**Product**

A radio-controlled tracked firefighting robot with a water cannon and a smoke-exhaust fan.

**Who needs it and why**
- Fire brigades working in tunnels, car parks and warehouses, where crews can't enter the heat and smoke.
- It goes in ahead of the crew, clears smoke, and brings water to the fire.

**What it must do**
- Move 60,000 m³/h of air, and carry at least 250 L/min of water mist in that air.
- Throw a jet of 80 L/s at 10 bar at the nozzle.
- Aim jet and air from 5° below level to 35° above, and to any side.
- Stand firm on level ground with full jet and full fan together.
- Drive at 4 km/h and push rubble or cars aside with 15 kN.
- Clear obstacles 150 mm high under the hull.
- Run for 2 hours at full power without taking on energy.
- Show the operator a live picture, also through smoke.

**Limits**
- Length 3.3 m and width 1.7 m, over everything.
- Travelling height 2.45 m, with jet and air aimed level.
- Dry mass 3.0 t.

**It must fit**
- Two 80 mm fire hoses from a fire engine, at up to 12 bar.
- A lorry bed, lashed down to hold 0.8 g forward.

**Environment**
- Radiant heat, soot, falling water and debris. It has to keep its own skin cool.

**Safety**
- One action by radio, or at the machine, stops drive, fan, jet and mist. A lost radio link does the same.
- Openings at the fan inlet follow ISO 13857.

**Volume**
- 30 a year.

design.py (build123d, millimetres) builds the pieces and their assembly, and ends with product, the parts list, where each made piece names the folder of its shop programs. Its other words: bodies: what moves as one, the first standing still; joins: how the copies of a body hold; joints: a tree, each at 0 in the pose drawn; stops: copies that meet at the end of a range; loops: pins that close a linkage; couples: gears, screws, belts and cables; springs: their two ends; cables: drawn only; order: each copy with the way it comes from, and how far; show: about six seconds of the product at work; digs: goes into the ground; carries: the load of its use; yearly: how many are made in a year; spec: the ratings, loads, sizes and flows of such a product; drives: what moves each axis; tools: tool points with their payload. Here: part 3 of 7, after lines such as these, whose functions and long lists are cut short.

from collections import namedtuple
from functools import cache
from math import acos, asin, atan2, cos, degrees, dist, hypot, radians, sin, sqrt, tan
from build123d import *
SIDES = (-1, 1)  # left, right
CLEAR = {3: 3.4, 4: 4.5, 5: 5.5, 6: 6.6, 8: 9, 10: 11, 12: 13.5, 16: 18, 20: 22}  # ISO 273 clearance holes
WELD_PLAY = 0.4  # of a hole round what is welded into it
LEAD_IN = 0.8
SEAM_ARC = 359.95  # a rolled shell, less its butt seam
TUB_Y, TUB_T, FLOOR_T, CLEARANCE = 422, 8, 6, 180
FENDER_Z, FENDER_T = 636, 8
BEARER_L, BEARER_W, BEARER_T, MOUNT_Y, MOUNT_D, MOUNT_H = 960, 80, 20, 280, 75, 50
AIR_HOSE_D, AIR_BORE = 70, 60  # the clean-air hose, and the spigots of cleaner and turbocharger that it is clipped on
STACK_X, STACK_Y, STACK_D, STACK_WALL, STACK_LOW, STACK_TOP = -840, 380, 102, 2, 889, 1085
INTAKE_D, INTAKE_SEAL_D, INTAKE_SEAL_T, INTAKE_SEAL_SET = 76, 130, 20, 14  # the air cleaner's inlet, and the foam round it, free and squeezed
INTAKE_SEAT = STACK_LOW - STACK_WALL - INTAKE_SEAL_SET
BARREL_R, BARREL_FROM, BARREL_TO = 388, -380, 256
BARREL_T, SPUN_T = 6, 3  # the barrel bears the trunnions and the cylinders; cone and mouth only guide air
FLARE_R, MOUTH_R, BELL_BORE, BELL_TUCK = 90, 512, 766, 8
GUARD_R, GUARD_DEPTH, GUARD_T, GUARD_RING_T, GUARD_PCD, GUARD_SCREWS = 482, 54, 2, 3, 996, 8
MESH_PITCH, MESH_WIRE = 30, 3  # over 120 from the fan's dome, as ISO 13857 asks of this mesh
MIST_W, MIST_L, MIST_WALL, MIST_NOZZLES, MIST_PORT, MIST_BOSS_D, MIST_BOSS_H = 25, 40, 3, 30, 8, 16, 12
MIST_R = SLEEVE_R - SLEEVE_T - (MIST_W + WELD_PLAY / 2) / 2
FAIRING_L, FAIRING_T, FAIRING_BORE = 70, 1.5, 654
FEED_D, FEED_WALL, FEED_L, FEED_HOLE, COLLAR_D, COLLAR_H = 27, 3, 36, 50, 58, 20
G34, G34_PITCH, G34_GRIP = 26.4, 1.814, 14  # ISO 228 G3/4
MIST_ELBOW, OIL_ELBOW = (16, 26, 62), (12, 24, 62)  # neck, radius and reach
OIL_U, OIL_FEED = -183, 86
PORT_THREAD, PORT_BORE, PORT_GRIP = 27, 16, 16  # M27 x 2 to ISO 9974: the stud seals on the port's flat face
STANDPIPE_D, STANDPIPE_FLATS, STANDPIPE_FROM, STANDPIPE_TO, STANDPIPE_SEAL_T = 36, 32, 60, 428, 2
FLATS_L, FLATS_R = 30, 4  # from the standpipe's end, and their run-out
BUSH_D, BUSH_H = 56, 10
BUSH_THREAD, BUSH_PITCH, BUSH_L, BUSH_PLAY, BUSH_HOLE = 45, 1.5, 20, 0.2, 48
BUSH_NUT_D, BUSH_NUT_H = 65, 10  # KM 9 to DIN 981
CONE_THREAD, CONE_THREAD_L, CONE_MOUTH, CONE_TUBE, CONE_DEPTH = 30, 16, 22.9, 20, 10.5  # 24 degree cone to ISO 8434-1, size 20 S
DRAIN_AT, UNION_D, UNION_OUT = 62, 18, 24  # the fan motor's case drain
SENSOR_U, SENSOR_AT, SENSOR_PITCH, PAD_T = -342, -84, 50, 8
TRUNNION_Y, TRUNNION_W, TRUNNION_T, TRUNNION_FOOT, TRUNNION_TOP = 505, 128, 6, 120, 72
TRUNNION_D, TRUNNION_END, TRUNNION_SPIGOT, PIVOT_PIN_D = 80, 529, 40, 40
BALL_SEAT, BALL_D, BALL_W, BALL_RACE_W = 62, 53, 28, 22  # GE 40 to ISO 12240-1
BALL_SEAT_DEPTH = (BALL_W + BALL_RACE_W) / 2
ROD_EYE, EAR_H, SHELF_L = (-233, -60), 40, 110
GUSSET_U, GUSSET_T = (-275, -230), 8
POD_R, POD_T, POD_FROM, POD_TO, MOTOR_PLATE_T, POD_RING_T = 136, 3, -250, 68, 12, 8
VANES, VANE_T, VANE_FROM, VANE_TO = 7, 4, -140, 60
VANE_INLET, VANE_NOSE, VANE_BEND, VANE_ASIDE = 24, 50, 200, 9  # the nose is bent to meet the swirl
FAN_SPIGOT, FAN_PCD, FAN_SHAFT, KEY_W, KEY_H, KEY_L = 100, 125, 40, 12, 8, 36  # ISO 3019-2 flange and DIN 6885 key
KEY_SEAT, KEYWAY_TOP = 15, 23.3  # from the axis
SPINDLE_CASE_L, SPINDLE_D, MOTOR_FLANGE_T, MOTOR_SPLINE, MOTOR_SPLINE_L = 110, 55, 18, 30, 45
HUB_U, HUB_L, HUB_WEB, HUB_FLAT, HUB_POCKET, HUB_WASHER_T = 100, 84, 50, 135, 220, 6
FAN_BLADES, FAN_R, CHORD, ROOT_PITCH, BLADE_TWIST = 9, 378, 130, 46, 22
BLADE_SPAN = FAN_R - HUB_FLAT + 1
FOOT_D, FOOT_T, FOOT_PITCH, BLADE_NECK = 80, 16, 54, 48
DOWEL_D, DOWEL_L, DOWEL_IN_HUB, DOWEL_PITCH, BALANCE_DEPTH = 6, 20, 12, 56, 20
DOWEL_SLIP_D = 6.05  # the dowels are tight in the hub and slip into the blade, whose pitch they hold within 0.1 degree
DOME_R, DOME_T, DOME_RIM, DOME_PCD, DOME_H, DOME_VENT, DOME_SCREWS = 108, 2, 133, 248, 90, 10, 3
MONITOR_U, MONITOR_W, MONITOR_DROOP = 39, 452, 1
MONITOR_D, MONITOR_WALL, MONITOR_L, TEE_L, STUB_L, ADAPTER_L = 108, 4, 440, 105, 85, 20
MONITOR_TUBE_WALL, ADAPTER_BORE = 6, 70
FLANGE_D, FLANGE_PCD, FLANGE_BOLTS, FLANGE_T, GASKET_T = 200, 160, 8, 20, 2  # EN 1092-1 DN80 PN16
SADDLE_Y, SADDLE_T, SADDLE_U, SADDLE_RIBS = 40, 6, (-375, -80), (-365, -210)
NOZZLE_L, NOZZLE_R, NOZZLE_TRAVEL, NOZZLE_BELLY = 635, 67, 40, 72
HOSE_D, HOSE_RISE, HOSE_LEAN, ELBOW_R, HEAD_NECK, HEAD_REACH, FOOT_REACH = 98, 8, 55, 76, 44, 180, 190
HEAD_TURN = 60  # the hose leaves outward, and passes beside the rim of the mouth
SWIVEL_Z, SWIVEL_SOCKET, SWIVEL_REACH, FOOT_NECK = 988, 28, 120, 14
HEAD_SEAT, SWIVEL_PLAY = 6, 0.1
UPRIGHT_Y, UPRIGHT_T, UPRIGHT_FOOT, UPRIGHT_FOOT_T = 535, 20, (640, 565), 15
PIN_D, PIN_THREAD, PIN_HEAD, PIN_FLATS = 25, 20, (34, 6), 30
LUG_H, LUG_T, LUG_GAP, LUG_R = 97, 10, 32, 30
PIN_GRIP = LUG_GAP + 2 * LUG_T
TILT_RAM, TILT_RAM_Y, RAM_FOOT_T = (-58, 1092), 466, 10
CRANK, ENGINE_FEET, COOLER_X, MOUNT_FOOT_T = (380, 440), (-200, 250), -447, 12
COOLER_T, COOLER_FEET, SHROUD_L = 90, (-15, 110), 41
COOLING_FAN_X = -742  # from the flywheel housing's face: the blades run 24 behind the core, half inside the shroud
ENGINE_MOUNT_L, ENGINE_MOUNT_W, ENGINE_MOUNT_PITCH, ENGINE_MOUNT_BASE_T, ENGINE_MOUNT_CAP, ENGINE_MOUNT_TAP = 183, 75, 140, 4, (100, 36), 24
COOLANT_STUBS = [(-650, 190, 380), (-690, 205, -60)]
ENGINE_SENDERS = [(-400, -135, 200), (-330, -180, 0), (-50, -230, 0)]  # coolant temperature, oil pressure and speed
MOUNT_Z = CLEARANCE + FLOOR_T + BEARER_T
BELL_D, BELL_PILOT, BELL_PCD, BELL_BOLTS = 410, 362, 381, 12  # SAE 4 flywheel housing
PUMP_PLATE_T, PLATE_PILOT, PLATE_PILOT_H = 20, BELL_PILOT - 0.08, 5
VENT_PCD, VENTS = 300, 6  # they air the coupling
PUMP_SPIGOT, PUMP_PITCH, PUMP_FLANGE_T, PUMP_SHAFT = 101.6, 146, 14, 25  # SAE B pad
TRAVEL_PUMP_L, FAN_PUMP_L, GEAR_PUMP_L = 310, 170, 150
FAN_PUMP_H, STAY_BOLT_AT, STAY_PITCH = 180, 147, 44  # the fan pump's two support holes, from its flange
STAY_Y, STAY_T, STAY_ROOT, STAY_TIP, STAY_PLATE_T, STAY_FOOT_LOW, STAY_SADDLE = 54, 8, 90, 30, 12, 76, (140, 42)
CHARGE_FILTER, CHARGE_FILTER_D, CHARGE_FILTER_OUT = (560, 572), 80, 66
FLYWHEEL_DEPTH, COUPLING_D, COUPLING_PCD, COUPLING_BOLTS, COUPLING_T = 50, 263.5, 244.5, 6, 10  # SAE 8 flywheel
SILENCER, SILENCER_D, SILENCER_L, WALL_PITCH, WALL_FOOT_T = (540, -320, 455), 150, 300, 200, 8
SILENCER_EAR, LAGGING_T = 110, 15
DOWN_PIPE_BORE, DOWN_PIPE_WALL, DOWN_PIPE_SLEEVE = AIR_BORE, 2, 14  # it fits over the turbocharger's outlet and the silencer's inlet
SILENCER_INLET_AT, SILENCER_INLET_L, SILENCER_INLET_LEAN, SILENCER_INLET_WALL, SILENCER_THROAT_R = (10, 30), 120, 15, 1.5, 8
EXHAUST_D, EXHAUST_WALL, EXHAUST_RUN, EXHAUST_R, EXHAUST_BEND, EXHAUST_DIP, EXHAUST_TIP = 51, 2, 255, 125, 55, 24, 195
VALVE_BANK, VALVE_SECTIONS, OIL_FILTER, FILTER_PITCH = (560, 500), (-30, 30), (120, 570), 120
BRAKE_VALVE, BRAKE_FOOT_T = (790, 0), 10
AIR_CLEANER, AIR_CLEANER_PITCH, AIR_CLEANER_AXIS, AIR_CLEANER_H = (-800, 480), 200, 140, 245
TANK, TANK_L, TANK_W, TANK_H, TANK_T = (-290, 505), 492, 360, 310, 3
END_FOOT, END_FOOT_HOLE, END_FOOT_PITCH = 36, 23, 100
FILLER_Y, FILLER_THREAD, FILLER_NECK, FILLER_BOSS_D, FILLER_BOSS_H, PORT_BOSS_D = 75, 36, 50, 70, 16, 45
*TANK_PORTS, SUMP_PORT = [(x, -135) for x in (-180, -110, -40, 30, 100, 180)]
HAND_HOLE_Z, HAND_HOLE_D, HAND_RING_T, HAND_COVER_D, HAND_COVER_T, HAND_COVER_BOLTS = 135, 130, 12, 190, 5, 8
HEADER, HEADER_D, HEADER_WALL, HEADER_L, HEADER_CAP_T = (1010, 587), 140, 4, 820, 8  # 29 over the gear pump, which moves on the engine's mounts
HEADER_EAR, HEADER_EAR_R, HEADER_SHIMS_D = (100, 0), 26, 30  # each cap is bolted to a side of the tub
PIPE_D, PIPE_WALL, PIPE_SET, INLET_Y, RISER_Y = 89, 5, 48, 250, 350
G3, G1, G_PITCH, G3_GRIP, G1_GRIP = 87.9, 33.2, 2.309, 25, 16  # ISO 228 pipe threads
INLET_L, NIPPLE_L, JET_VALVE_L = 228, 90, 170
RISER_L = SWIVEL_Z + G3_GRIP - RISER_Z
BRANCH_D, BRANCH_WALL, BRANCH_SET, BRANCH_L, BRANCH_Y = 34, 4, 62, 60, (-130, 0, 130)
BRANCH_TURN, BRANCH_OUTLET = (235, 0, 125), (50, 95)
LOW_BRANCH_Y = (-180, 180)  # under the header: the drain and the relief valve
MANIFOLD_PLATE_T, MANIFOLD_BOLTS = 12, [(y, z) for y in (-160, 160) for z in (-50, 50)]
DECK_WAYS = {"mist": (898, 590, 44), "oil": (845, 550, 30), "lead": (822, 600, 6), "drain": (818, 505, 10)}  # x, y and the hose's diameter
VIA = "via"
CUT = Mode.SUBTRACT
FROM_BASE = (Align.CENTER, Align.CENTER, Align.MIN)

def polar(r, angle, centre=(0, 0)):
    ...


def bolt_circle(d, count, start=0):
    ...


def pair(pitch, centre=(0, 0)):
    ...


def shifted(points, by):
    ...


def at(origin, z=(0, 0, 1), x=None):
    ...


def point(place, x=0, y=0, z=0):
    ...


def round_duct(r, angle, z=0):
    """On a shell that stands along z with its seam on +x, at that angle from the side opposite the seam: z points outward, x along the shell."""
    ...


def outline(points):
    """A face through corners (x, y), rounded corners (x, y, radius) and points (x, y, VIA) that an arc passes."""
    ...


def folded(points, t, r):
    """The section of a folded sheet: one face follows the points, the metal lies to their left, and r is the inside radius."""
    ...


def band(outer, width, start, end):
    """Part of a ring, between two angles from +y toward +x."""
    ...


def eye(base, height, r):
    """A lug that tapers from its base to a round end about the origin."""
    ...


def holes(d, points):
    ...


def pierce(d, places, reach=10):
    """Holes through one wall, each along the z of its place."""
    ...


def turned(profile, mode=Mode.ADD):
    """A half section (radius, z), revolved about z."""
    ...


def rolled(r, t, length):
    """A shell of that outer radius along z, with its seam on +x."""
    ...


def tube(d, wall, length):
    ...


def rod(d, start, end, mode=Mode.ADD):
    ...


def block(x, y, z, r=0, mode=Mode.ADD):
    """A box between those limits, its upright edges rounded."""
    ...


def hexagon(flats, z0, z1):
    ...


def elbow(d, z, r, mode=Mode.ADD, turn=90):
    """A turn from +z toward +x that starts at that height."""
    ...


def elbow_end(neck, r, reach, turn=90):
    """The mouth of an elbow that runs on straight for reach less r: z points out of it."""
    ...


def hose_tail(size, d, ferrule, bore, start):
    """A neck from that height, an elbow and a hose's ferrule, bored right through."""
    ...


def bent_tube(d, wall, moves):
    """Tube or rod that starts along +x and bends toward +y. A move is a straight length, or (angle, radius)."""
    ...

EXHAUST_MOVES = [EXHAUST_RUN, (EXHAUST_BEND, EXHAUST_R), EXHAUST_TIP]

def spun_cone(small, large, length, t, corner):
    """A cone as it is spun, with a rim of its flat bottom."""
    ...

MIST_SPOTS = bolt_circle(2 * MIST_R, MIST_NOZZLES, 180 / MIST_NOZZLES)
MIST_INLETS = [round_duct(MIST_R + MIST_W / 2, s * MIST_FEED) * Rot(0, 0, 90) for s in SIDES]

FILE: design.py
def make_mist_ring():
    with BuildPart() as ring:
        with BuildSketch(Plane.XZ):
            with Locations((MIST_R, 0)):
                RectangleRounded(MIST_W, MIST_L, MIST_WALL)
                Rectangle(MIST_W - 2 * MIST_WALL, MIST_L - 2 * MIST_WALL, mode=CUT)
        revolve(axis=Axis.Z, revolution_arc=SEAM_ARC)
        pierce(MIST_PORT, [(x, y, -MIST_L / 2) for x, y in MIST_SPOTS], 6)
        pierce(FEED_D - 2 * FEED_WALL, MIST_INLETS, 12)
    return ring.part


def fairing_shell():
    return spun_cone(MIST_R - MIST_W / 2 + MIST_WALL + FAIRING_T, MIST_R + MIST_W / 2, FAIRING_L, FAIRING_T, 3)


def make_mist_fairing():  # leads the air past the ring
    with BuildPart() as fairing:
        add(fairing_shell())
        Hole(FAIRING_BORE / 2)
    return fairing.part


def make_mist_nipple():
    with BuildPart() as pipe:
        turned(nipple_section(FEED_D, FEED_WALL, FEED_L, G34, G34_GRIP))
    return pipe.part


def make_feed_collar():  # covers the hole round the nipple's weld
    r, bore = COLLAR_D / 2, FEED_D / 2 + 0.5
    with BuildPart() as collar:
        turned([(22, 0), (r, 0), (r, COLLAR_H - 2), (r - 2, COLLAR_H), (bore, COLLAR_H), (bore, 6), (22, 6)])
    return collar.part


def make_nozzle_boss():
    r = MIST_BOSS_D / 2
    with BuildPart() as boss:
        turned([(10 / 2, 0), (r, 0), (r, MIST_BOSS_H - 1), (r - 1, MIST_BOSS_H), (10 / 2, MIST_BOSS_H)])
    return boss.part


def make_mist_nozzle():
    with BuildPart() as nozzle:
        with BuildSketch():
            RegularPolygon(7, 6, major_radius=False)
        extrude(amount=12)
        rod(10, (0, 0, 0), (0, 0, -10))
        Hole(1.25)
    return nozzle.part


def make_mist_elbow():
    with BuildPart() as fitting:
        hexagon(36, 0, MIST_ELBOW[0])
        hose_tail(MIST_ELBOW, 30, DECK_WAYS["mist"][2] + 2, FEED_D - 2 * FEED_WALL, 0)
        rod(G34, (0, 0, 0), (0, 0, G34_GRIP + 1), CUT)
    return fitting.part


STANDPIPE_L = STANDPIPE_TO - STANDPIPE_FROM
CONE_SEAT = (CONE_MOUTH - CONE_TUBE) / 2 / tan(radians(12))


def make_standpipe():  # one piece from the motor's port to outside the barrel, so no oil joint lies in the air stream
    r, stud, thread, bore, neck = STANDPIPE_D / 2, PORT_THREAD / 2, CONE_THREAD / 2, PORT_BORE / 2, -CONE_THREAD_L
    port = [(bore, -PORT_GRIP), (stud - 1.5, -PORT_GRIP), (stud, 1.5 - PORT_GRIP), (stud, -4), (stud - 1.5, -4), (stud - 1.5, 0), (r, 0)]
    union = [(r, neck), (thread - 1.5, neck), (thread - 1.5, neck + 4), (thread, neck + 4), (thread, -1.5), (thread - 1.5, 0), (CONE_MOUTH / 2, 0), (CONE_TUBE / 2, -CONE_SEAT), (CONE_TUBE / 2, -CONE_DEPTH), (bore, -CONE_DEPTH)]
    with BuildPart() as pipe:
        turned(shifted(port, (0, -STANDPIPE_L)) + union)
        for s in SIDES:  # spanner flats
            flat = [(s * STANDPIPE_FLATS / 2, 0), (s * STANDPIPE_FLATS / 2, -FLATS_L, FLATS_R), (s * 2 * r, -FLATS_L), (s * 2 * r, 0)]
            extrude(Plane.YZ * outline(flat), r, both=True, mode=CUT)
    return pipe.part


def make_standpipe_bush():  # it finds the pipe's line in the barrel's wide hole; once its nut and its set screw are tight, the barrel takes the hose's pull
    r, thread, bore = BUSH_D / 2, BUSH_THREAD / 2, (STANDPIPE_D + BUSH_PLAY) / 2
    stud = [(thread - 1, -BUSH_L), (thread, 1 - BUSH_L), (thread, -4), (thread - 1.2, -4), (thread - 1.2, 0)]
    inside = [(bore + LEAD_IN, BUSH_H), (bore, BUSH_H - LEAD_IN), (bore, -BUSH_L)]
    with BuildPart() as bush:
        turned([*stud, (r, 0), (r, BUSH_H - 1), (r - 1, BUSH_H), *inside])
        pierce(5, [BUSH_SCREW], r - bore + 1)
    return bush.part


BUSH_SCREW = at((BUSH_D / 2, 0, BUSH_H / 2), (1, 0, 0))


def make_bush_nut():
    with BuildPart() as nut:
        tube(BUSH_NUT_D, (BUSH_NUT_D - BUSH_THREAD) / 2, BUSH_NUT_H)
        with PolarLocations(BUSH_NUT_D / 2, 4):
            Box(5, 6, BUSH_NUT_H, align=FROM_BASE, mode=CUT)
    return nut.part


def make_bonded_seal():
    with BuildPart() as seal:
        tube(STANDPIPE_D, (STANDPIPE_D - PORT_THREAD - 0.2) / 2, STANDPIPE_SEAL_T)
    return seal.part


def make_oil_elbow():
    with BuildPart() as fitting:
        turned([(0, -CONE_SEAT), (CONE_TUBE / 2, -CONE_SEAT), (CONE_MOUTH / 2, 0), (CONE_MOUTH / 2, 1), (13.5, 1), (13.5, 6), (0, 6)])
        hose_tail(OIL_ELBOW, CONE_TUBE, DECK_WAYS["oil"][2] + 4, PORT_BORE - 1, 0)
        pierce(PORT_BORE - 1, [(0, 0)], CONE_SEAT)
    return fitting.part


def make_oil_elbow_nut():
    with BuildPart() as nut:
        hexagon(36, -11, 11)
        rod(CONE_THREAD, (0, 0, -11), (0, 0, 6), CUT)
        Hole(CONE_TUBE / 2 + 0.1)
    return nut.part


def make_drain_union():
    with BuildPart() as union:
        rod(UNION_D, (0, 0, -BARREL_T - UNION_OUT), (0, 0, UNION_OUT))
        Hole(4)
    return union.part


def make_trunnion_cheek():
    foot = sqrt(BARREL_R**2 - TRUNNION_FOOT**2)
    with BuildPart() as cheek:
        extrude(outline([(foot, -TRUNNION_FOOT), (TRUNNION_Y, -TRUNNION_TOP, 12), (TRUNNION_Y, TRUNNION_TOP, 12), (foot, TRUNNION_FOOT), (BARREL_R, 0, VIA)]), TRUNNION_T)
    return cheek.part


def make_trunnion_cap():
    foot = sqrt(BARREL_R**2 - TRUNNION_FOOT**2) + TRUNNION_T - TRUNNION_Y
    with BuildPart() as cap:
        section = folded([(TRUNNION_FOOT - 2, foot), (TRUNNION_TOP, 0), (-TRUNNION_TOP, 0), (2 - TRUNNION_FOOT, foot)], TRUNNION_T, 8)
        extrude(Plane.YZ * section, TRUNNION_W / 2, both=True)
        pierce(TRUNNION_D + WELD_PLAY, [(0, 0)])
    return cap.part


def trunnion_section(seat):
    """A spigot places the boss in the barrel, and a drift reaches the pin through its bore."""
    r, back, spigot = TRUNNION_D / 2, BARREL_R - TRUNNION_END, TRUNNION_SPIGOT / 2
    mouth = [(BALL_SEAT / 2 + LEAD_IN, 0), (seat / 2, (seat - BALL_SEAT) / 2 - LEAD_IN), (seat / 2, -BALL_SEAT_DEPTH), (28, -BALL_SEAT_DEPTH), (28, -BALL_W - 8), (12, -BALL_W - 8)]
    return [(12, back - 5), (spigot, back - 5), (spigot, back), (r, back), (r, -1), (r - 1, 0), *mouth]


def make_trunnion_boss():
    with BuildPart() as boss:
        turned(trunnion_section(BALL_SEAT - 0.02))  # M7
    return boss.part


def ball_ring(d, ball, width):
    """A ring between a cylinder and a sphere."""
    half, edge = width / 2, sqrt(ball**2 - width**2) / 2
    turned([(d / 2, -half), (edge, -half), (ball / 2, 0, VIA), (edge, half), (d / 2, half)])


def make_trunnion_race():  # takes up what the weldments are out of line
    with BuildPart() as race:
        ball_ring(BALL_SEAT, BALL_D + 0.1, BALL_RACE_W)
    return race.part


def make_trunnion_ball():
    with BuildPart() as ball:
        ball_ring(PIVOT_PIN_D, BALL_D, BALL_W)
    return ball.part


def make_trunnion_shims():  # chosen to fill the gap once the duct hangs in place
    with BuildPart() as shims:
        tube(50, 4.9, UPRIGHT_Y - TRUNNION_END)
    return shims.part


CLEVIS_W = ROD_EYE[1] + EAR_H  # the underside of the shelf that the rod's ears hang from
CLEVIS_ROOT, CLEVIS_END = sqrt(BARREL_R**2 - (CLEVIS_W + GUSSET_T) ** 2), TILT_RAM_Y + PIN_GRIP / 2 + 6


def make_clevis_shelf():
    with BuildPart() as shelf:
        block((-SHELF_L / 2, SHELF_L / 2), (0, CLEVIS_END - CLEVIS_ROOT), (0, GUSSET_T))
    return shelf.part


def make_clevis_ear():
    with BuildPart() as ear:
        extrude(eye(SHELF_L - 10, EAR_H, LUG_R), LUG_T)
        Hole(PIN_D / 2)
    return ear.part


def make_clevis_gusset():
    low = CLEVIS_W + GUSSET_T
    with BuildPart() as gusset:
        extrude(outline([(CLEVIS_ROOT, low), (CLEVIS_END - 6, low), (CLEVIS_END - 6, low + 10), polar(BARREL_R + 10, 15), polar(BARREL_R, 15), (*polar(BARREL_R, 7), VIA)]), GUSSET_T)
    return gusset.part


def make_sensor_pad():
    with BuildPart() as pad:
        block((-33, 33), (-26, 26), (0, PAD_T), 4)
        pierce(5, pair(SENSOR_PITCH))
    return pad.part


def make_tilt_sensor():
    with BuildPart() as sensor:
        block((-32, 32), (-28, 28), (0, 4), 5)
        block((-19, 19), (-28, 28), (4, 32), 5)
        rod(14, (19, 16, 20), (30, 16, 20))
        pierce(CLEAR[5], pair(SENSOR_PITCH))
    return sensor.part


def make_motor_pod():
    with BuildPart() as pod:
        rolled(POD_R, POD_T, POD_TO - POD_FROM)
        pierce(STANDPIPE_D + 2, [round_duct(POD_R, s * OIL_FEED, OIL_U - POD_FROM) for s in SIDES])
        pierce(25, [round_duct(POD_R, DRAIN_AT, OIL_U - POD_FROM)])
    return pod.part


def make_stator_vane():
    chord = VANE_TO - VANE_FROM
    camber = [(0, VANE_ASIDE), (chord - VANE_NOSE, VANE_ASIDE), (chord, VANE_ASIDE - VANE_NOSE * tan(radians(VANE_INLET)))]
    with BuildPart() as vane:
        extrude(Plane.XZ * folded(camber, VANE_T, VANE_BEND), sqrt((BARREL_R - BARREL_T) ** 2 - camber[2][1] ** 2) - POD_R, dir=(0, 1, 0))
    return vane.part


FAN_SPOTS = bolt_circle(FAN_PCD, 4, 45)
MOTOR_U = POD_TO - SPINDLE_CASE_L
MOTOR_PORTS = [round_duct(STANDPIPE_FROM - STANDPIPE_SEAL_T, s * OIL_FEED, OIL_U - MOTOR_U) for s in SIDES]


def make_motor_plate():
    with BuildPart() as plate:
        with BuildSketch():
            Circle(POD_R)
            holes(FAN_SPIGOT + 0.3, [(0, 0)])
            holes(CLEAR[10], FAN_SPOTS)
        extrude(amount=MOTOR_PLATE_T)
    return plate.part


def make_pod_ring():
    with BuildPart() as ring:
        with BuildSketch():
            Circle(POD_R)
            holes(HUB_POCKET, [(0, 0)])
            holes(6, bolt_circle(DOME_PCD, DOME_SCREWS))
        extrude(amount=POD_RING_T)
    return ring.part


def make_fan_motor():
    port = OIL_U - MOTOR_U
    with BuildPart() as motor:
        turned([(0, port), (50, port), (50, 9), (0, 9)])
        block((-59, 59), (-59, 59), (-MOTOR_FLANGE_T, 0), 14)
        block((-34, 34), (-54, 54), (port - 28, port + 28), 8)
        rod(16, (0, 0, port), round_duct(66, DRAIN_AT, port).position)
        for place in MOTOR_PORTS:
            rod(42, (0, 0, port), point(place, z=1.5))
            rod(STANDPIPE_D + 0.4, place.position, point(place, z=10), CUT)  # the spot face centres the seal
        pierce(PORT_THREAD, MOTOR_PORTS, PORT_GRIP)
        pierce(CLEAR[10], FAN_SPOTS, MOTOR_FLANGE_T)
        pierce(MOTOR_SPLINE + 5.1, [(0, 0)], 60.1)
    return motor.part


def make_fan_motor_shaft():
    with BuildPart() as shaft:
        rod(MOTOR_SPLINE + 5, (0, 0, -60), (0, 0, 12))
        extrude(outline(bolt_circle(MOTOR_SPLINE, 12)), MOTOR_SPLINE_L)  # spline
    return shaft.part


def make_spindle_case():  # its bearings take the rotor's weight, thrust and gyroscopic moment off the motor
    with BuildPart() as case:
        rod(FAN_SPIGOT, (0, 0, -SPINDLE_CASE_L), (0, 0, 10))
        for z in (-25, -SPINDLE_CASE_L):
            block((-59, 59), (-59, 59), (z, z + 25), 14)
        pierce(10, [(x, y, z) for x, y in FAN_SPOTS for z in (0, -SPINDLE_CASE_L)], 25)
        pierce(FAN_SPIGOT + 0.05, [(0, 0, -SPINDLE_CASE_L)])
        Hole((SPINDLE_D + 0.1) / 2)
        rod(SPINDLE_D + 10.1, (0, 0, -70.1), (0, 0, -19.9), CUT)
    return case.part


def make_fan_spindle():
    shoulder, r, back, journal = HUB_U - POD_TO, (FAN_SHAFT + 0.05) / 2, 12 - SPINDLE_CASE_L, SPINDLE_D / 2  # s6: the hub goes on warm
    end = shoulder + HUB_WEB - 2
    with BuildPart() as shaft:
        turned([(0, back), (journal, back), (journal, shoulder), (r, shoulder), (r, end - 1), (r - 1, end), (6, end), (6, end - 28), (0, end - 28)])
        rod(SPINDLE_D + 10, (0, 0, -70), (0, 0, -20))
        extrude(Pos(0, 0, back) * outline(bolt_circle(MOTOR_SPLINE + 0.1, 12)), MOTOR_SPLINE_L - 10, mode=CUT)
        with BuildSketch(Plane.YZ.offset(KEY_SEAT)):
            with Locations((0, shoulder + HUB_WEB / 2)):
                SlotOverall(KEY_L, KEY_W, rotation=90)
        extrude(amount=KEY_H, mode=CUT)
    return shaft.part


def make_fan_key():
    with BuildPart() as key:
        with BuildSketch():
            SlotOverall(KEY_L, KEY_W)
        extrude(amount=KEY_H)
    return key.part


BLADE_SEATS = [Rot(0, 0, 360 * (k + 0.5) / FAN_BLADES) * at((HUB_FLAT, 0, HUB_L / 2), (1, 0, 0), (0, 1, 0)) * Rot(0, 0, ROOT_PITCH) for k in range(FAN_BLADES)]
FOOT_SCREWS = [(0, s * FOOT_PITCH / 2) for s in SIDES]
FOOT_DOWELS = pair(DOWEL_PITCH)
# Set screws in both faces of the hub balance the rotor.
BALANCE_HOLES = [face * Pos(spot) for face in (Rot(180, 0, 0), Pos(0, 0, HUB_L)) for k, spot in enumerate(bolt_circle(DOME_PCD, FAN_BLADES)) if k % DOME_SCREWS]


def blind_thread(d, pitch, depth, places):
    """Tapped holes against z, each drilled three pitches deeper than its thread."""
    core = (d - pitch) / 2
    section = [(0, 0), (d / 2, 0), (d / 2, -depth), (core, -depth), (core, -depth - 3 * pitch), (0, -depth - 3 * pitch - 0.6 * core)]
    hole = Solid.revolve((Plane.XZ * outline(section)).face(), 360, Axis.Z)
    add([place * hole for place in places], mode=CUT)


def dowel_holes(d, depth, places):
    """Reamed holes against z, ending in the drill's point."""
    r = d / 2
    hole = Solid.revolve((Plane.XZ * outline([(0, 0), (r, 0), (r, -depth - 1), (0, -depth - 1 - 0.6 * r)])).face(), 360, Axis.Z)
    add([place * hole for place in places], mode=CUT)


HUB_BORE = [(FAN_SHAFT / 2 + LEAD_IN, 0), (FAN_SHAFT / 2, LEAD_IN), (FAN_SHAFT / 2, HUB_WEB), (HUB_POCKET / 2, HUB_WEB), (HUB_POCKET / 2, HUB_L)]


def make_fan_hub():
    with BuildPart() as hub:
        with BuildSketch():
            RegularPolygon(HUB_FLAT, FAN_BLADES, major_radius=False)
        extrude(amount=HUB_L)
        turned([(0, 0), *HUB_BORE, (0, HUB_L)], CUT)
        block((0, KEYWAY_TOP), (-KEY_W / 2, KEY_W / 2), (0, HUB_WEB), mode=CUT)
        blind_thread(10, 1.5, 22, [seat * Pos(*p) for seat in BLADE_SEATS for p in FOOT_SCREWS if p[1] < 0])
        pierce(10, [seat * Pos(*p) for seat in BLADE_SEATS for p in FOOT_SCREWS if p[1] > 0], 30)
        blind_thread(6, 1, 12, [Pos(x, y, HUB_L) for x, y in bolt_circle(DOME_PCD, DOME_SCREWS)])
        blind_thread(10, 1.5, BALANCE_DEPTH, BALANCE_HOLES)
        dowel_holes(DOWEL_D, DOWEL_IN_HUB, [seat * Pos(*p) for seat in BLADE_SEATS for p in FOOT_DOWELS])
    return hub.part


def aerofoil(z, chord, thick, twist):
    """A flat-bottomed section with a land at each edge, raked by the twist."""
    rake, half = -tan(radians(twist)), chord / 2
    corners = [(-half, -1.5), (half, -1.5), (half, 1.5), (0, thick - 1.5, VIA), (-half, 1.5)]
    return Pos(0, 0, z) * outline([(x, y + rake * x, *how) for x, y, *how in corners])


def fan_blade_casting(allowance=0):
    with BuildPart(mode=Mode.PRIVATE) as blade:
        loft([aerofoil(FOOT_T, FOOT_D - 8, 17, 0), aerofoil(BLADE_NECK, CHORD, 14, 0), aerofoil(BLADE_SPAN, CHORD, 7, BLADE_TWIST)], ruled=True)
        rod(2 * FAN_R, (0, -CHORD, -HUB_FLAT), (0, CHORD, -HUB_FLAT), Mode.INTERSECT)  # the tip follows the barrel
        with Locations((0, 0, -allowance)):
            Cylinder(FOOT_D / 2, FOOT_T + allowance, rotation=(0, 0, 90), align=FROM_BASE)
        fillet(blade.faces().filter_by(Plane.XY).sort_by(Axis.Z)[1].inner_wires()[0].edges(), 1)
    return blade.part


def make_fan_blade():
    with BuildPart() as blade:
        add(fan_blade_casting())
        pierce(CLEAR[10], FOOT_SCREWS, FOOT_T)
        dowel_holes(DOWEL_SLIP_D, DOWEL_L - DOWEL_IN_HUB, [Pos(*p) * Rot(180, 0, 0) for p in FOOT_DOWELS])
    return blade.part


def make_dowel():
    with BuildPart() as dowel:
        Cylinder(DOWEL_D / 2, DOWEL_L, align=FROM_BASE)
        chamfer(dowel.edges().filter_by(GeomType.CIRCLE), 0.6)
    return dowel.part


def make_fan_dome():
    inside = [(DOME_VENT / 2, DOME_H), (DOME_R, DOME_H, 75), (DOME_R, 0, 4 + DOME_T), (DOME_RIM, 0)]
    outside = [(DOME_RIM, DOME_T), (DOME_R + DOME_T, DOME_T, 4), (DOME_R + DOME_T, DOME_H + DOME_T, 75 + DOME_T), (DOME_VENT / 2, DOME_H + DOME_T)]
    with BuildPart() as dome:
        turned([(r, -z, *how) for r, z, *how in inside + outside])
        pierce(CLEAR[6], bolt_circle(DOME_PCD, DOME_SCREWS))
    return dome.part


def make_guard_ring():
    with BuildPart() as ring:
        with BuildSketch():
            Circle(MOUTH_R)
            holes(2 * (GUARD_R - GUARD_T - 2), [(0, 0)])
            holes(CLEAR[6], bolt_circle(GUARD_PCD, GUARD_SCREWS, 180 / GUARD_SCREWS))
        extrude(amount=GUARD_RING_T)
    return ring.part


def make_guard_band():
    with BuildPart() as hoop:
        rolled(GUARD_R, GUARD_T, GUARD_DEPTH)
        with Locations(*[round_duct(GUARD_R, 5 + 10 * k, GUARD_DEPTH * row / 4) for k in range(36) for row in (1, 2, 3)]):
            Box(9, 74, 12, mode=CUT)
    return hoop.part


def make_guard_mesh():
    count, gap, inside = int(GUARD_R / MESH_PITCH), MESH_PITCH - MESH_WIRE, Face(Wire.make_circle(GUARD_R - 8))
    cells = [((i + 0.5) * MESH_PITCH, (j + 0.5) * MESH_PITCH) for i in range(-count, count) for j in range(-count, count)]
    openings = [(Pos(cell) * Face.make_rect(gap, gap) & inside).wire() for cell in cells if hypot(*cell) < GUARD_R]
    with BuildPart() as mesh:
        extrude(Face(Wire.make_circle(GUARD_R), openings), MESH_WIRE, clean=False)
    return mesh.part


SADDLE_LOW = sqrt(BARREL_R**2 - SADDLE_Y**2)


def make_monitor_saddle():
    under = MONITOR_W - sqrt((MONITOR_D / 2) ** 2 - SADDLE_Y**2) - SADDLE_LOW
    top = [(u, under - (MONITOR_U - u) * tan(radians(MONITOR_DROOP))) for u in reversed(SADDLE_U)]
    with BuildPart() as saddle:
        extrude(outline([*[(u, 0) for u in SADDLE_U], *top]), SADDLE_T)
    return saddle.part


def make_saddle_rib():
    y = SADDLE_Y + SADDLE_T
    foot = [(x, sqrt(BARREL_R**2 - x**2)) for x in (y, y + 30, y + 60)]
    with BuildPart() as rib:
        extrude(outline([foot[0], (*foot[1], VIA), foot[2], (y + 60, foot[2][1] + 7), (y, SADDLE_LOW + 21)]), SADDLE_T)
    return rib.part


def make_monitor_tube():
    with BuildPart() as pipe:
        tube(MONITOR_D, MONITOR_TUBE_WALL, MONITOR_L)
    return pipe.part


def make_monitor_tee():
    with BuildPart() as tee:
        for d, mode in ((MONITOR_D, Mode.ADD), (MONITOR_D - 2 * MONITOR_WALL, CUT)):
            rod(d, (0, -TEE_L, 0), (0, TEE_L, 0), mode)
            rod(d - 0.5, (0, 0, 0), (-TEE_L, 0, 0), mode)
    return tee.part


def make_monitor_stub():
    with BuildPart() as pipe:
        tube(MONITOR_D, MONITOR_WALL, STUB_L)
    return pipe.part


FLANGE_SPOTS = bolt_circle(FLANGE_PCD, FLANGE_BOLTS, 180 / FLANGE_BOLTS)
PIPE_BORE = PIPE_D - 2 * PIPE_WALL


def make_monitor_flange():
    with BuildPart() as flange:
        with BuildSketch():
            Circle(FLANGE_D / 2)
            holes(PIPE_BORE, [(0, 0)])
            holes(16, FLANGE_SPOTS)
        extrude(amount=FLANGE_T)
    return flange.part


def make_flange_gasket():
    with BuildPart() as gasket:
        with BuildSketch():
            Circle(FLANGE_D / 2)
            holes(PIPE_D, [(0, 0)])
            holes(CLEAR[16], FLANGE_SPOTS)
        extrude(amount=GASKET_T)
    return gasket.part


def hose_end(neck, reach, turn=90):
    """A neck along z, a short elbow toward x, and the ferrule of a braided hose."""
    ferrule = elbow_end(neck, ELBOW_R, ELBOW_R, turn)
    rod(PIPE_D, (0, 0, 0), (0, 0, neck))
    elbow(PIPE_D, neck, ELBOW_R, turn=turn)
    rod(HOSE_D + 4, ferrule.position, point(ferrule, z=reach - ELBOW_R))
    rod(HOSE_D + 12, point(ferrule, z=14), point(ferrule, z=28))
    rod(PIPE_BORE, (0, 0, -30), (0, 0, neck), CUT)
    elbow(PIPE_BORE, neck, ELBOW_R, CUT, turn)
    rod(PIPE_BORE, ferrule.position, point(ferrule, z=reach - ELBOW_R), CUT)


def make_swivel_flange():
    socket = (PIPE_D + SWIVEL_PLAY) / 2
    with BuildPart() as flange:
        turned([(PIPE_BORE / 2, 0), (FLANGE_D / 2, 0), (FLANGE_D / 2, FLANGE_T), (56, FLANGE_T), (56, FLANGE_T + 10, 3), (socket, FLANGE_T + 10), (socket, HEAD_SEAT - SWIVEL_PLAY / 2), (PIPE_BORE / 2, HEAD_SEAT - SWIVEL_PLAY / 2)])
        pierce(CLEAR[16], FLANGE_SPOTS, FLANGE_T)
    return flange.part


def make_hose_head():
    with BuildPart() as head:
        hose_end(HEAD_NECK, HEAD_REACH, HEAD_TURN)
    return head.part


def make_hose_foot():
    with BuildPart() as foot:
        rod(PIPE_D - SWIVEL_PLAY, (0, 0, SWIVEL_PLAY / 2 - 20), (0, 0, 0))
        hose_end(FOOT_NECK, FOOT_REACH)
        x, z = ELBOW_R + 21, FOOT_NECK + ELBOW_R
        for s in SIDES:  # ears and bolts of the ferrule's clamp
            block((x - 6, x + 6), sorted((s * 52, s * 70)), (z - 6, z + 6))
            rod(10, (x, s * 63, z - 14), (x, s * 63, z + 14))
    return foot.part


def make_swivel_elbow():
    z = SWIVEL_SOCKET + ELBOW_R
    with BuildPart() as swivel:
        rod(102, (0, 0, 0), (0, 0, SWIVEL_SOCKET))
        rod(118, (SWIVEL_REACH - 14, 0, z), (SWIVEL_REACH, 0, z))
        hose_end(SWIVEL_SOCKET, SWIVEL_REACH)
        rod(G3, (0, 0, 0), (0, 0, G3_GRIP), CUT)
        rod(PIPE_D, (SWIVEL_REACH - 20, 0, z), (SWIVEL_REACH, 0, z), CUT)
    return swivel.part


def make_nozzle_adapter():
    r, end = MONITOR_D / 2, ADAPTER_L + 5 + G3_GRIP
    thread = [(42, ADAPTER_L), (42, ADAPTER_L + 5), (G3 / 2, ADAPTER_L + 5), (G3 / 2, end - 2), (G3 / 2 - 2, end)]
    with BuildPart() as adapter:
        turned([(r - MONITOR_TUBE_WALL, 0), (r, 0), (r, ADAPTER_L), *thread, (ADAPTER_BORE / 2, end), (ADAPTER_BORE / 2, 16)])
    return adapter.part


def make_nozzle_nut():  # it draws the nozzle onto the adapter, so the nozzle need not turn
    with BuildPart() as nut:
        turned([(G3 / 2, 2), (62, 2), (62, 36), (56, 43), (47.1, 43), (47.1, 37), (52, 37), (52, 29), (G3 / 2, 29)])
        pierce(8, [round_duct(62, 45 + 90 * k, 16) for k in range(4)], 6)  # for a hook spanner
    return nut.part


def make_nozzle_body():
    seat = G3_GRIP + 5
    outside = [(51.9, seat), (51.9, 37), (47, 37), (47, 44), (52, 44), (52, 56), (61, 128), (66, 130), (66, 158), (62, 160), (62, 166), (71, 168), (71, 204), (66, 206), (66, 212), (81, 216), (81, 262), (71, 270), (58, 270), (58, 585)]
    with BuildPart() as body:
        turned([*outside, (48, 585), (37, 550), (37, seat)])
        split(bisect_by=Plane.YZ.offset(-NOZZLE_BELLY))  # clears the sleeve by 10
        rod(10, (60, 0, 142), (126, 0, 142))  # manual override
        turned([(0, 470), (8, 480), (8, 575), (32, 600), (0, 604)])  # stem and baffle
        block((-40, 40), (-2, 2), (485, 530))
    return body.part


def make_nozzle_sleeve():
    with BuildPart() as sleeve:
        turned([(58.05, 270), (NOZZLE_R, 270), (NOZZLE_R, NOZZLE_L - 22), (NOZZLE_R + 3, NOZZLE_L - 20), (NOZZLE_R + 3, NOZZLE_L, 4), (62, NOZZLE_L), (58.05, NOZZLE_L - 25)])
    return sleeve.part


# ---------------------------------------------------------------- water manifold


def make_header():
    with BuildPart() as header:
        for d, mode in ((HEADER_D, Mode.ADD), (HEADER_D - 2 * HEADER_WALL, CUT)):
            rod(d, (0, -HEADER_L / 2, 0), (0, HEADER_L / 2, 0), mode)
        for s in SIDES:
            rod(PIPE_D + WELD_PLAY, (0, s * INLET_Y, 0), (HEADER_D, s * INLET_Y, 0), CUT)
            rod(PIPE_D + WELD_PLAY, (0, s * RISER_Y, 0), (0, s * RISER_Y, HEADER_D), CUT)
        pierce(BRANCH_D + WELD_PLAY, [(0, y, HEADER_D / 2) for y in BRANCH_Y] + [(0, y, -HEADER_D / 2) for y in LOW_BRANCH_Y])
    return header.part


def make_header_cap():  # its ear takes the manifold's weight and the drag of the hoses to the tub's side
    touch = degrees(acos((HEADER_D / 2 - HEADER_EAR_R) / HEADER_EAR[0]))
    rounds = ((HEADER_D / 2, (0, 0), 180, touch), (HEADER_EAR_R, HEADER_EAR, 0, -touch))
    with BuildPart() as cap:
        with BuildSketch():
            add(outline([p for r, centre, middle, start in rounds for p in (polar(r, start, centre), (*polar(r, middle, centre), VIA), polar(r, -start, centre))]))
            holes(CLEAR[16], [HEADER_EAR])
        extrude(amount=HEADER_CAP_T)
    return cap.part


def make_header_shims():  # chosen to fill the gap once the manifold is bolted to the stern
    with BuildPart() as shims:
        Cylinder(HEADER_SHIMS_D / 2, TUB_Y - HEADER_L / 2 - HEADER_CAP_T, align=FROM_BASE)
        Hole(17 / 2)
    return shims.part


def nipple_section(d, wall, length, thread, grip, both=False):
    """Pipe with a thread, and room for its run-out, at the far end or at both."""
    end = [(thread / 2 - 1.5, 0), (thread / 2, 1.5), (thread / 2, grip + 9), (d / 2, grip + 10)]
    return [(d / 2 - wall, 0), *(end if both else [(d / 2, 0)]), *[(r, length - z) for r, z in reversed(end)], (d / 2 - wall, length)]


def make_inlet_pipe():
    with BuildPart() as pipe:
        turned(nipple_section(PIPE_D, PIPE_WALL, INLET_L, G3, G3_GRIP))
    return pipe.part


def make_valve_nipple():
    with BuildPart() as pipe:
        turned(nipple_section(PIPE_D, PIPE_WALL, NIPPLE_L, G3, G3_GRIP))
    return pipe.part


def make_riser():
    with BuildPart() as pipe:
        turned(nipple_section(PIPE_D, PIPE_WALL, RISER_L, G3, G3_GRIP, both=True))
    return pipe.part


def make_branch_nipple():
    with BuildPart() as pipe:
        turned(nipple_section(BRANCH_D, BRANCH_WALL, BRANCH_L, G1, G1_GRIP))
    return pipe.part


def make_manifold_plate():
    with BuildPart() as plate:
        with BuildSketch():
            RectangleRounded(2 * INLET_Y + 150, 140, 20)
            holes(PIPE_D + WELD_PLAY, pair(2 * INLET_Y))
            holes(12, MANIFOLD_BOLTS)
        extrude(amount=MANIFOLD_PLATE_T)
    return plate.part


def make_inlet_coupling():
    with BuildPart() as coupling:
        turned([(G3 / 2, 0), (52, 0), (52, 45), (63, 50), (63, 72, 3), (36, 72), (36, G3_GRIP), (G3 / 2, G3_GRIP)])
        for start in (-25, 155):  # claws
            extrude(Pos(0, 0, 72) * band(58, 9, start, start + 50), 12)
    return coupling.part


def make_jet_valve():
    half = [(PIPE_BORE / 2, G3_GRIP), (G3 / 2, G3_GRIP), (G3 / 2, 0), (52, 0), (52, 30), (66, 50)]
    with BuildPart() as valve:
        turned(half + [(r, JET_VALVE_L - z) for r, z in reversed(half)])
        rod(40, (60, 0, JET_VALVE_L / 2), (85, 0, JET_VALVE_L / 2))
        block((80, 170), (-50, 50), (35, 135), 14)  # actuator
    return valve.part

def make_drain_valve():
    with BuildPart() as valve:
        with BuildSketch():
            RegularPolygon(20.5, 6, major_radius=False)
        extrude(amount=22)
        rod(30, (0, 0, 22), (0, 0, 48))
        rod(G1, (0, 0, 0), (0, 0, G1_GRIP), CUT)
    return valve.part


def make_relief_valve():  # water that is shut in behind the inlets' check valves swells as it warms, and leaves here for the tub's drains
    with BuildPart() as valve:
        hexagon(41, 0, 22)
        turned([(0, 22), (19, 22), (19, 50), (14, 56), (14, 84, 2), (0, 84)])  # body and spring cap
        rod(G1, (0, 0, 0), (0, 0, G1_GRIP), CUT)
        pierce(14, [across(0, 0, 36)], 20)  # outlets
    return valve.part


def make_branch_valve():
    x, z = BRANCH_OUTLET
    with BuildPart() as valve:
        rod(46, (0, 0, 0), (0, 0, z + 25))
        rod(40, (0, 0, z), (x, 0, z))
        block((-30, 30), (-30, 30), (z + 25, z + 85), 8)  # coil
        rod(G1, (0, 0, 0), (0, 0, G1_GRIP), CUT)
        rod(26, (0, 0, 0), (0, 0, z + 15), CUT)
        rod(24, (0, 0, z), (x, 0, z), CUT)
    return valve.part


# ---------------------------------------------------------------- power pack

FOOT_Z = MOUNT_Z + MOUNT_H


def make_engine():
    foot = FOOT_Z - CRANK[1]
    with BuildPart() as engine:
        block((-620, -170), (-115, 115), (-235, -110), 30)  # sump
        extrude(Plane.YZ.offset(-660) * outline([(-150, -110), (150, -110), (150, 40), (105, 130), (105, 290), (-105, 290), (-105, 130), (-150, 40)]), 560)  # block
        block((-655, -125), (-115, 115), (290, 385), 15)  # head
        block((-640, -140), (-80, 80), (385, 465), 35)  # rocker cover
        rod(50, (-560, 0, 465), (-560, 0, 485))
        rod(BELL_D, (-110, 0, 0), (0, 0, 0))  # flywheel housing
        rod(BELL_PILOT, (-FLYWHEEL_DEPTH, 0, 0), (0, 0, 0), CUT)
        block((-690, -660), (-130, 130), (-80, 250), 10)  # timing case
        rod(150, (-720, 0, 0), (-690, 0, 0))
        rod(110, (COOLING_FAN_X - 15, 0, 150), (-690, 0, 150))
        with Locations(*[Pos(COOLING_FAN_X, 0, 150) * Rot(360 * k / 7, 0, 0) * Pos(0, 0, 125) * Rot(0, 0, 20) for k in range(7)]):  # cooling fan
            Box(4, 80, 170)
        rod(130, (-700, -195, 170), (-540, -195, 170))  # alternator
        block((-680, -640), (-190, -100), (150, 190))
        rod(100, (-330, 195, 20), (-100, 195, 20))  # starter
        rod(64, (-610, -140, 335), (-170, -140, 335))  # exhaust manifold
        rod(130, (-440, -200, 370), (-385, -200, 370))  # turbocharger
        rod(AIR_BORE, (-470, -200, 370), (-280, -200, 370))
        rod(116, (-355, -200, 370), (-305, -200, 370))
        block((-600, -180), (110, 170), (305, 365), 20)  # inlet manifold
        block((-650, -440), (100, 205), (70, 220), 12)  # injection pump
        for x, y, z in COOLANT_STUBS:
            block((x, x + 44), (90, y + 22), (z - 22, z + 22))
        rod(90, (-380, 148, 140), (-380, 148, 270))  # filter
        for x, y, z in ENGINE_SENDERS:
            rod(20, (x, y, z), (x, y + 35, z))
        for x in ENGINE_FEET:
            for s in SIDES:
                bracket = [(s * 140, -40), (s * 140, -105), (s * 215, foot), (s * (MOUNT_Y + 30), foot), (s * (MOUNT_Y + 30), foot + MOUNT_FOOT_T), (s * 245, foot + MOUNT_FOOT_T)]
                extrude(Plane.YZ.offset(x - CRANK[0]) * outline(bracket), 35, both=True)
        pierce(CLEAR[16], [(x - CRANK[0], s * MOUNT_Y, foot) for x in ENGINE_FEET for s in SIDES], MOUNT_FOOT_T)
        pierce(10, [at((0, y, z), (1, 0, 0)) for y, z in bolt_circle(BELL_PCD, BELL_BOLTS)], 24)
        pierce(10, [at((-FLYWHEEL_DEPTH, y, z), (1, 0, 0)) for y, z in bolt_circle(COUPLING_PCD, COUPLING_BOLTS)], 20)
    return engine.part


def make_cooler():
    fan, core = CRANK[1] + 150 - FOOT_Z, (-COOLER_T / 2, COOLER_T / 2)
    with BuildPart() as cooler:
        block(core, (-MOUNT_Y, MOUNT_Y), (0, MOUNT_FOOT_T))
        for s in SIDES:
            block((COOLER_FEET[0] - 30, COOLER_FEET[1] + 30), (s * MOUNT_Y - 30, s * MOUNT_Y + 30), (0, MOUNT_FOOT_T), 8)
        block(core, (-255, 255), (MOUNT_FOOT_T, 600), 8)
        rod(470, (core[1], 0, fan), (core[1] + SHROUD_L, 0, fan))  # fan shroud
        rod(456, (core[1], 0, fan), (core[1] + SHROUD_L, 0, fan), CUT)
        rod(45, (0, -180, 600), (0, -180, 620))
        with Locations((0, 0, fan)):
            with GridLocations(0, 24, 1, 19):
                Box(COOLER_T, 9, 440, mode=CUT)
        pierce(CLEAR[12], [(x, s * MOUNT_Y) for x in COOLER_FEET for s in SIDES], MOUNT_FOOT_T)
    return cooler.part


def make_rubber_mount():
    r = MOUNT_D / 2
    with BuildPart() as mount:
        turned([(0, -16), (6, -16), (6, 0), (r, 0), (r, 4), (r - 4, MOUNT_H / 2, VIA), (r, MOUNT_H - 4), (r, MOUNT_H), (6, MOUNT_H), (6, MOUNT_H - 17), (0, MOUNT_H - 17)])
    return mount.part


def make_engine_mount():  # its steel cap shuts the rubber in; it is stiffest along its length, which lies along the robot
    cap_l, cap_h = ENGINE_MOUNT_CAP
    with BuildPart() as mount:
        with BuildSketch():
            SlotOverall(ENGINE_MOUNT_L, ENGINE_MOUNT_W)
            holes(CLEAR[12], pair(ENGINE_MOUNT_PITCH))
        extrude(amount=ENGINE_MOUNT_BASE_T)
        with BuildSketch():  # rubber
            RectangleRounded(cap_l - 16, ENGINE_MOUNT_W - 16, 12)
        extrude(amount=MOUNT_H - cap_h)
        with BuildSketch(Plane.XY.offset(MOUNT_H - cap_h)):
            RectangleRounded(cap_l, ENGINE_MOUNT_W, 20)
        extrude(amount=cap_h)
        fillet(mount.edges().group_by(Axis.Z)[-1], 8)
        pierce(16, [(0, 0, MOUNT_H)], ENGINE_MOUNT_TAP)
    return mount.part


def make_flywheel_coupling():
    with BuildPart() as coupling:
        turned([(0, 0), (COUPLING_D / 2, 0), (COUPLING_D / 2, COUPLING_T), (90, COUPLING_T), (80, 30), (35, 30), (35, 44), (0, 44)])
        with BuildSketch():
            RegularPolygon(PUMP_SHAFT / 2 + 0.05, 12)  # spline
        extrude(amount=44, mode=CUT)
        pierce(CLEAR[10], bolt_circle(COUPLING_PCD, COUPLING_BOLTS), COUPLING_T)
    return coupling.part


def pump_plate_blank():
    with BuildPart(mode=Mode.PRIVATE) as plate:
        with BuildSketch():
            Circle(BELL_D / 2 + 3)
            holes(PUMP_SPIGOT, [(0, 0)])
            holes(12, pair(PUMP_PITCH))
            holes(CLEAR[10], bolt_circle(BELL_PCD, BELL_BOLTS) + bolt_circle(VENT_PCD, VENTS))
        extrude(amount=PUMP_PLATE_T + PLATE_PILOT_H)
    return plate.part


def make_pump_plate():
    with BuildPart() as plate:
        add(pump_plate_blank())
        with BuildSketch(Plane.XY.offset(PUMP_PLATE_T)):  # the pilot centres the pumps on the crankshaft
            Circle(BELL_D)
            holes(PLATE_PILOT, [(0, 0)])
        extrude(amount=PLATE_PILOT_H, mode=CUT)
    return plate.part


def pump_features(length, height, shaft, through_drive):
    """A pump along z, with a two-bolt flange, a spigot and a splined shaft, and a like pad behind if it drives another."""
    ears = (-PUMP_PITCH / 2 - 15, PUMP_PITCH / 2 + 15)
    block((-56, 56), (-height / 2, height / 2), (PUMP_FLANGE_T, length), 20)
    block(ears, (-58, 58), (0, PUMP_FLANGE_T), 40)
    rod(PUMP_SPIGOT - 0.05, (0, 0, 0), (0, 0, -9))
    extrude(outline(bolt_circle(PUMP_SHAFT, 12)), -shaft)
    pierce(CLEAR[12], pair(PUMP_PITCH), PUMP_FLANGE_T)
    if through_drive:
        block(ears, (-58, 58), (length - 20, length), 40)
        rod(PUMP_SPIGOT, (0, 0, length), (0, 0, length - 10), CUT)
        extrude(Pos(0, 0, length) * outline(bolt_circle(PUMP_SHAFT + 0.1, 12)), -42, mode=CUT)
        pierce(12, [(x, y, length) for x, y in pair(PUMP_PITCH)], 20)


def make_travel_pump():
    with BuildPart() as pump:
        pump_features(TRAVEL_PUMP_L, 190, 62, True)
        for z in (50, 180):  # servo controls
            block((-45, 45), (95, 135), (z, z + 80), 6)
    return pump.part


STAY_SEAT = at((0, FAN_PUMP_H / 2, STAY_BOLT_AT), (0, 1, 0), (1, 0, 0))
BELL_SPOTS = bolt_circle(BELL_PCD, BELL_BOLTS)
STAY_SPOTS = [p for p in BELL_SPOTS if p[1] > STAY_FOOT_LOW]


def make_fan_pump():
    with BuildPart() as pump:
        pump_features(FAN_PUMP_L, FAN_PUMP_H, 40, True)
        block((-45, 45), (90, 130), (40, 120), 6)
        pierce(12, [STAY_SEAT * Pos(*p) for p in pair(STAY_PITCH)], 20)
    return pump.part


def make_gear_pump():
    with BuildPart() as pump:
        pump_features(GEAR_PUMP_L, 96, 40, False)
    return pump.part


def make_stay_foot():  # the upper screws of the flywheel housing go through it
    with BuildPart() as foot:
        with BuildSketch():
            Circle(BELL_D / 2 + 3)
            holes(CLEAR[10], STAY_SPOTS + bolt_circle(VENT_PCD, VENTS))
            with Locations((0, STAY_FOOT_LOW)):
                Rectangle(BELL_D, BELL_D, align=(Align.CENTER, Align.MIN), mode=Mode.INTERSECT)
        extrude(amount=STAY_PLATE_T)
    return foot.part


def make_pump_stay():  # two of them hang the tail of the pumps from the flywheel housing
    root, tip = PUMP_PLATE_T + STAY_PLATE_T, PUMP_PLATE_T + TRAVEL_PUMP_L + STAY_BOLT_AT + STAY_SADDLE[1] / 2
    low = FAN_PUMP_H / 2 + STAY_PLATE_T
    with BuildPart() as stay:
        with BuildSketch():
            add(outline(shifted([(root, low), (tip, low), (tip, low + STAY_TIP), (root, low + STAY_ROOT)], CRANK)))
            holes(8, pair(FILTER_PITCH, CHARGE_FILTER))
        extrude(amount=STAY_T)
    return stay.part


def make_stay_saddle():  # it lies square to the foot, so the play of their screws takes up the weldment's errors
    with BuildPart() as saddle:
        with BuildSketch():
            RectangleRounded(*STAY_SADDLE, 4)
            holes(CLEAR[12], pair(STAY_PITCH))
        extrude(amount=STAY_PLATE_T)
    return saddle.part


SILENCER_INLET = Pos(*SILENCER_INLET_AT, 0) * Rot(0, -SILENCER_INLET_LEAN, 0)
SILENCER_NECK = [point(SILENCER_INLET, z=z) for z in (0, SILENCER_INLET_L)]


def make_silencer():
    wall = -TUB_Y - SILENCER[1]
    with BuildPart() as silencer:
        rod(SILENCER_D, (-SILENCER_L / 2, 0, 0), (SILENCER_L / 2, 0, 0))
        fillet(silencer.edges().filter_by(GeomType.CIRCLE), 12)
        rod(DOWN_PIPE_BORE, *SILENCER_NECK)
        for x, _ in pair(WALL_PITCH):
            block((x - 18, x + 18), (wall, wall + WALL_FOOT_T), (-20, SILENCER_EAR + 18))
            block((x - 18, x + 18), (wall, -60), (-20, 20))
        rod(EXHAUST_D - 2 * EXHAUST_WALL, (-50, 0, 0), (SILENCER_L / 2, 0, 0), CUT)
        rod(DOWN_PIPE_BORE - 2 * SILENCER_INLET_WALL, *SILENCER_NECK, CUT)
        rod(SILENCER_D - 12, (10 - SILENCER_L / 2, 0, 0), (SILENCER_L / 2 - 10, 0, 0), CUT)
        outlet = silencer.edges().filter_by(GeomType.CIRCLE).filter_by(lambda edge: abs(edge.radius - EXHAUST_D / 2 + EXHAUST_WALL) < 0.01)
        fillet(outlet.sort_by(Axis.X)[0], SILENCER_THROAT_R)
        pierce(CLEAR[8], [at((x, wall, SILENCER_EAR), (0, 1, 0)) for x, _ in pair(WALL_PITCH)])
    return silencer.part


def make_tail_pipe():
    with BuildPart() as pipe:
        bent_tube(EXHAUST_D, EXHAUST_WALL, EXHAUST_MOVES)
    return pipe.part


def make_silencer_jacket():
    end = SILENCER_L / 2
    with BuildPart() as jacket:
        rod(SILENCER_D + 2 * LAGGING_T, (-end - LAGGING_T, 0, 0), (end + LAGGING_T, 0, 0))
        fillet(jacket.edges().filter_by(GeomType.CIRCLE), LAGGING_T)
        rod(SILENCER_D, (-end, 0, 0), (end, 0, 0), CUT)
        rod(EXHAUST_D + 2 * LAGGING_T, (0, 0, 0), (SILENCER_L, 0, 0), CUT)
        rod(DOWN_PIPE_BORE + 1, *SILENCER_NECK, CUT)
        for x, _ in pair(WALL_PITCH):
            block((x - 19, x + 19), (-SILENCER_D, 0), (-21, 21), mode=CUT)
    return jacket.part


def make_pipe_lagging():  # as far as the tub's side
    with BuildPart() as lagging:
        bent_tube(EXHAUST_D + 2 * LAGGING_T, LAGGING_T, [*EXHAUST_MOVES[:2], 30])
    return lagging.part


def make_air_cleaner():
    x, y, z = STACK_X - AIR_CLEANER[0], STACK_Y - AIR_CLEANER[1], AIR_CLEANER_AXIS
    with BuildPart() as cleaner:
        block((-112, 112), (-35, 35), (0, WALL_FOOT_T), 8)
        block((-50, 50), (-30, 30), (0, z))
        rod(166, (0, -260, z), (0, 70, z))
        rod(176, (0, 70, z), (0, 110, z))
        rod(INTAKE_D, (x, y, z), (x, y, AIR_CLEANER_H))
        rod(INTAKE_SEAL_D, (x, y, INTAKE_SEAT - FENDER_Z - 4), (x, y, INTAKE_SEAT - FENDER_Z))
        rod(AIR_BORE, (0, -290, z), (0, -260, z))
        rod(INTAKE_D - 6, (x, y, z), (x, y, AIR_CLEANER_H), CUT)
        rod(AIR_BORE - 6, (0, -290, z), (0, y, z), CUT)
        pierce(CLEAR[8], pair(AIR_CLEANER_PITCH))
    return cleaner.part


def make_valve_bank():
    with BuildPart() as bank:
        block((-115, 115), (-45, 45), (0, WALL_FOOT_T), 6)
        block((-85, 85), (-45, 45), (0, 90), 4)
        for x in VALVE_SECTIONS:  # tilt and blade, a coil at each end
            rod(42, (x, -105, 45), (x, 105, 45))
        rod(24, (VALVE_SECTIONS[0], -20, 90), (VALVE_SECTIONS[0], -20, 120))  # the tilt's port relief
        pierce(CLEAR[8], pair(WALL_PITCH))
    return bank.part


def make_brake_valve():  # live, it lets charge pressure into the brakes; dead, it vents them into its gallery, which also gathers the motors' drains
    with BuildPart() as valve:
        block((-75, 75), (-22, 22), (0, BRAKE_FOOT_T), 6)
        block((-45, 45), (-40, 40), (0, 70), 4)
        rod(38, (-15, 0, 70), (-15, 0, 120))  # coil
        pierce(CLEAR[8], pair(FILTER_PITCH))
    return valve.part


def make_oil_filter():
    with BuildPart() as unit:
        block((-75, 75), (-22, 22), (0, WALL_FOOT_T), 6)
        block((-46, 46), (-22, 22), (0, 105), 6)
        rod(94, (0, -22, 56), (0, -190, 56))
        pierce(CLEAR[8], pair(FILTER_PITCH))
    return unit.part


def make_charge_filter():
    r = CHARGE_FILTER_D / 2
    with BuildPart() as unit:
        block((-75, 75), (-22, 22), (0, WALL_FOOT_T), 6)
        block((-r, r), (-22, 22), (0, CHARGE_FILTER_OUT + r), 6)
        rod(CHARGE_FILTER_D - 4, (0, -22, CHARGE_FILTER_OUT), (0, -135, CHARGE_FILTER_OUT))
        pierce(CLEAR[8], pair(FILTER_PITCH))
    return unit.part


HAND_HOLE = at((0, -TANK_W / 2, HAND_HOLE_Z), (0, -1, 0), (1, 0, 0))  # in the wall toward the engine, under the front hatch
HAND_HOLE_SPOTS = bolt_circle((HAND_HOLE_D + HAND_COVER_D) / 2, HAND_COVER_BOLTS)


def make_tank_trough():
    y = TANK_W / 2
    with BuildPart() as trough:
        extrude(Plane.YZ * folded([(-y, TANK_H), (-y, 0), (y, 0), (y, TANK_H)], TANK_T, 3), TANK_L / 2, both=True)
        pierce(PORT_THREAD + 3, TANK_PORTS)
        pierce(FILLER_THREAD + 8, [SUMP_PORT])
        pierce(HAND_HOLE_D - 10, [HAND_HOLE])  # leaves a land for the ring's inner weld
    return trough.part


def make_tank_lid():
    with BuildPart() as lid:
        Box(TANK_L, TANK_W, TANK_T, align=FROM_BASE)
        pierce(FILLER_THREAD + 8, [(0, FILLER_Y)])
    return lid.part


def make_tank_end():
    y = TANK_W / 2 - TANK_T
    with BuildPart() as end:
        extrude(outline([(-y, TANK_T, 3), (y, TANK_T, 3), (y, TANK_H), (-y, TANK_H)]), TANK_T)
    return end.part


def hand_hole_plate(t, screw_hole, bore=None):
    with BuildSketch(mode=Mode.PRIVATE) as plate:
        Circle(HAND_COVER_D / 2)
        holes(screw_hole, HAND_HOLE_SPOTS)
        if bore:
            holes(bore, [(0, 0)])
    extrude(plate.sketch, t)


def make_cleanout_ring():  # welded inside and out; the tank's wall closes its tapped holes
    with BuildPart() as ring:
        hand_hole_plate(HAND_RING_T, 8, HAND_HOLE_D)
    return ring.part


def make_cleanout_gasket():
    with BuildPart() as gasket:
        hand_hole_plate(GASKET_T, CLEAR[8], HAND_HOLE_D)
    return gasket.part


def make_cleanout_cover():
    with BuildPart() as cover:
        hand_hole_plate(HAND_COVER_T, CLEAR[8])
    return cover.part


def make_end_foot():
    with BuildPart() as foot:
        block((0, END_FOOT), (-END_FOOT_PITCH / 2 - 16, END_FOOT_PITCH / 2 + 16), (0, WALL_FOOT_T))
        pierce(CLEAR[8], [(END_FOOT_HOLE, s * END_FOOT_PITCH / 2) for s in SIDES])
    return foot.part
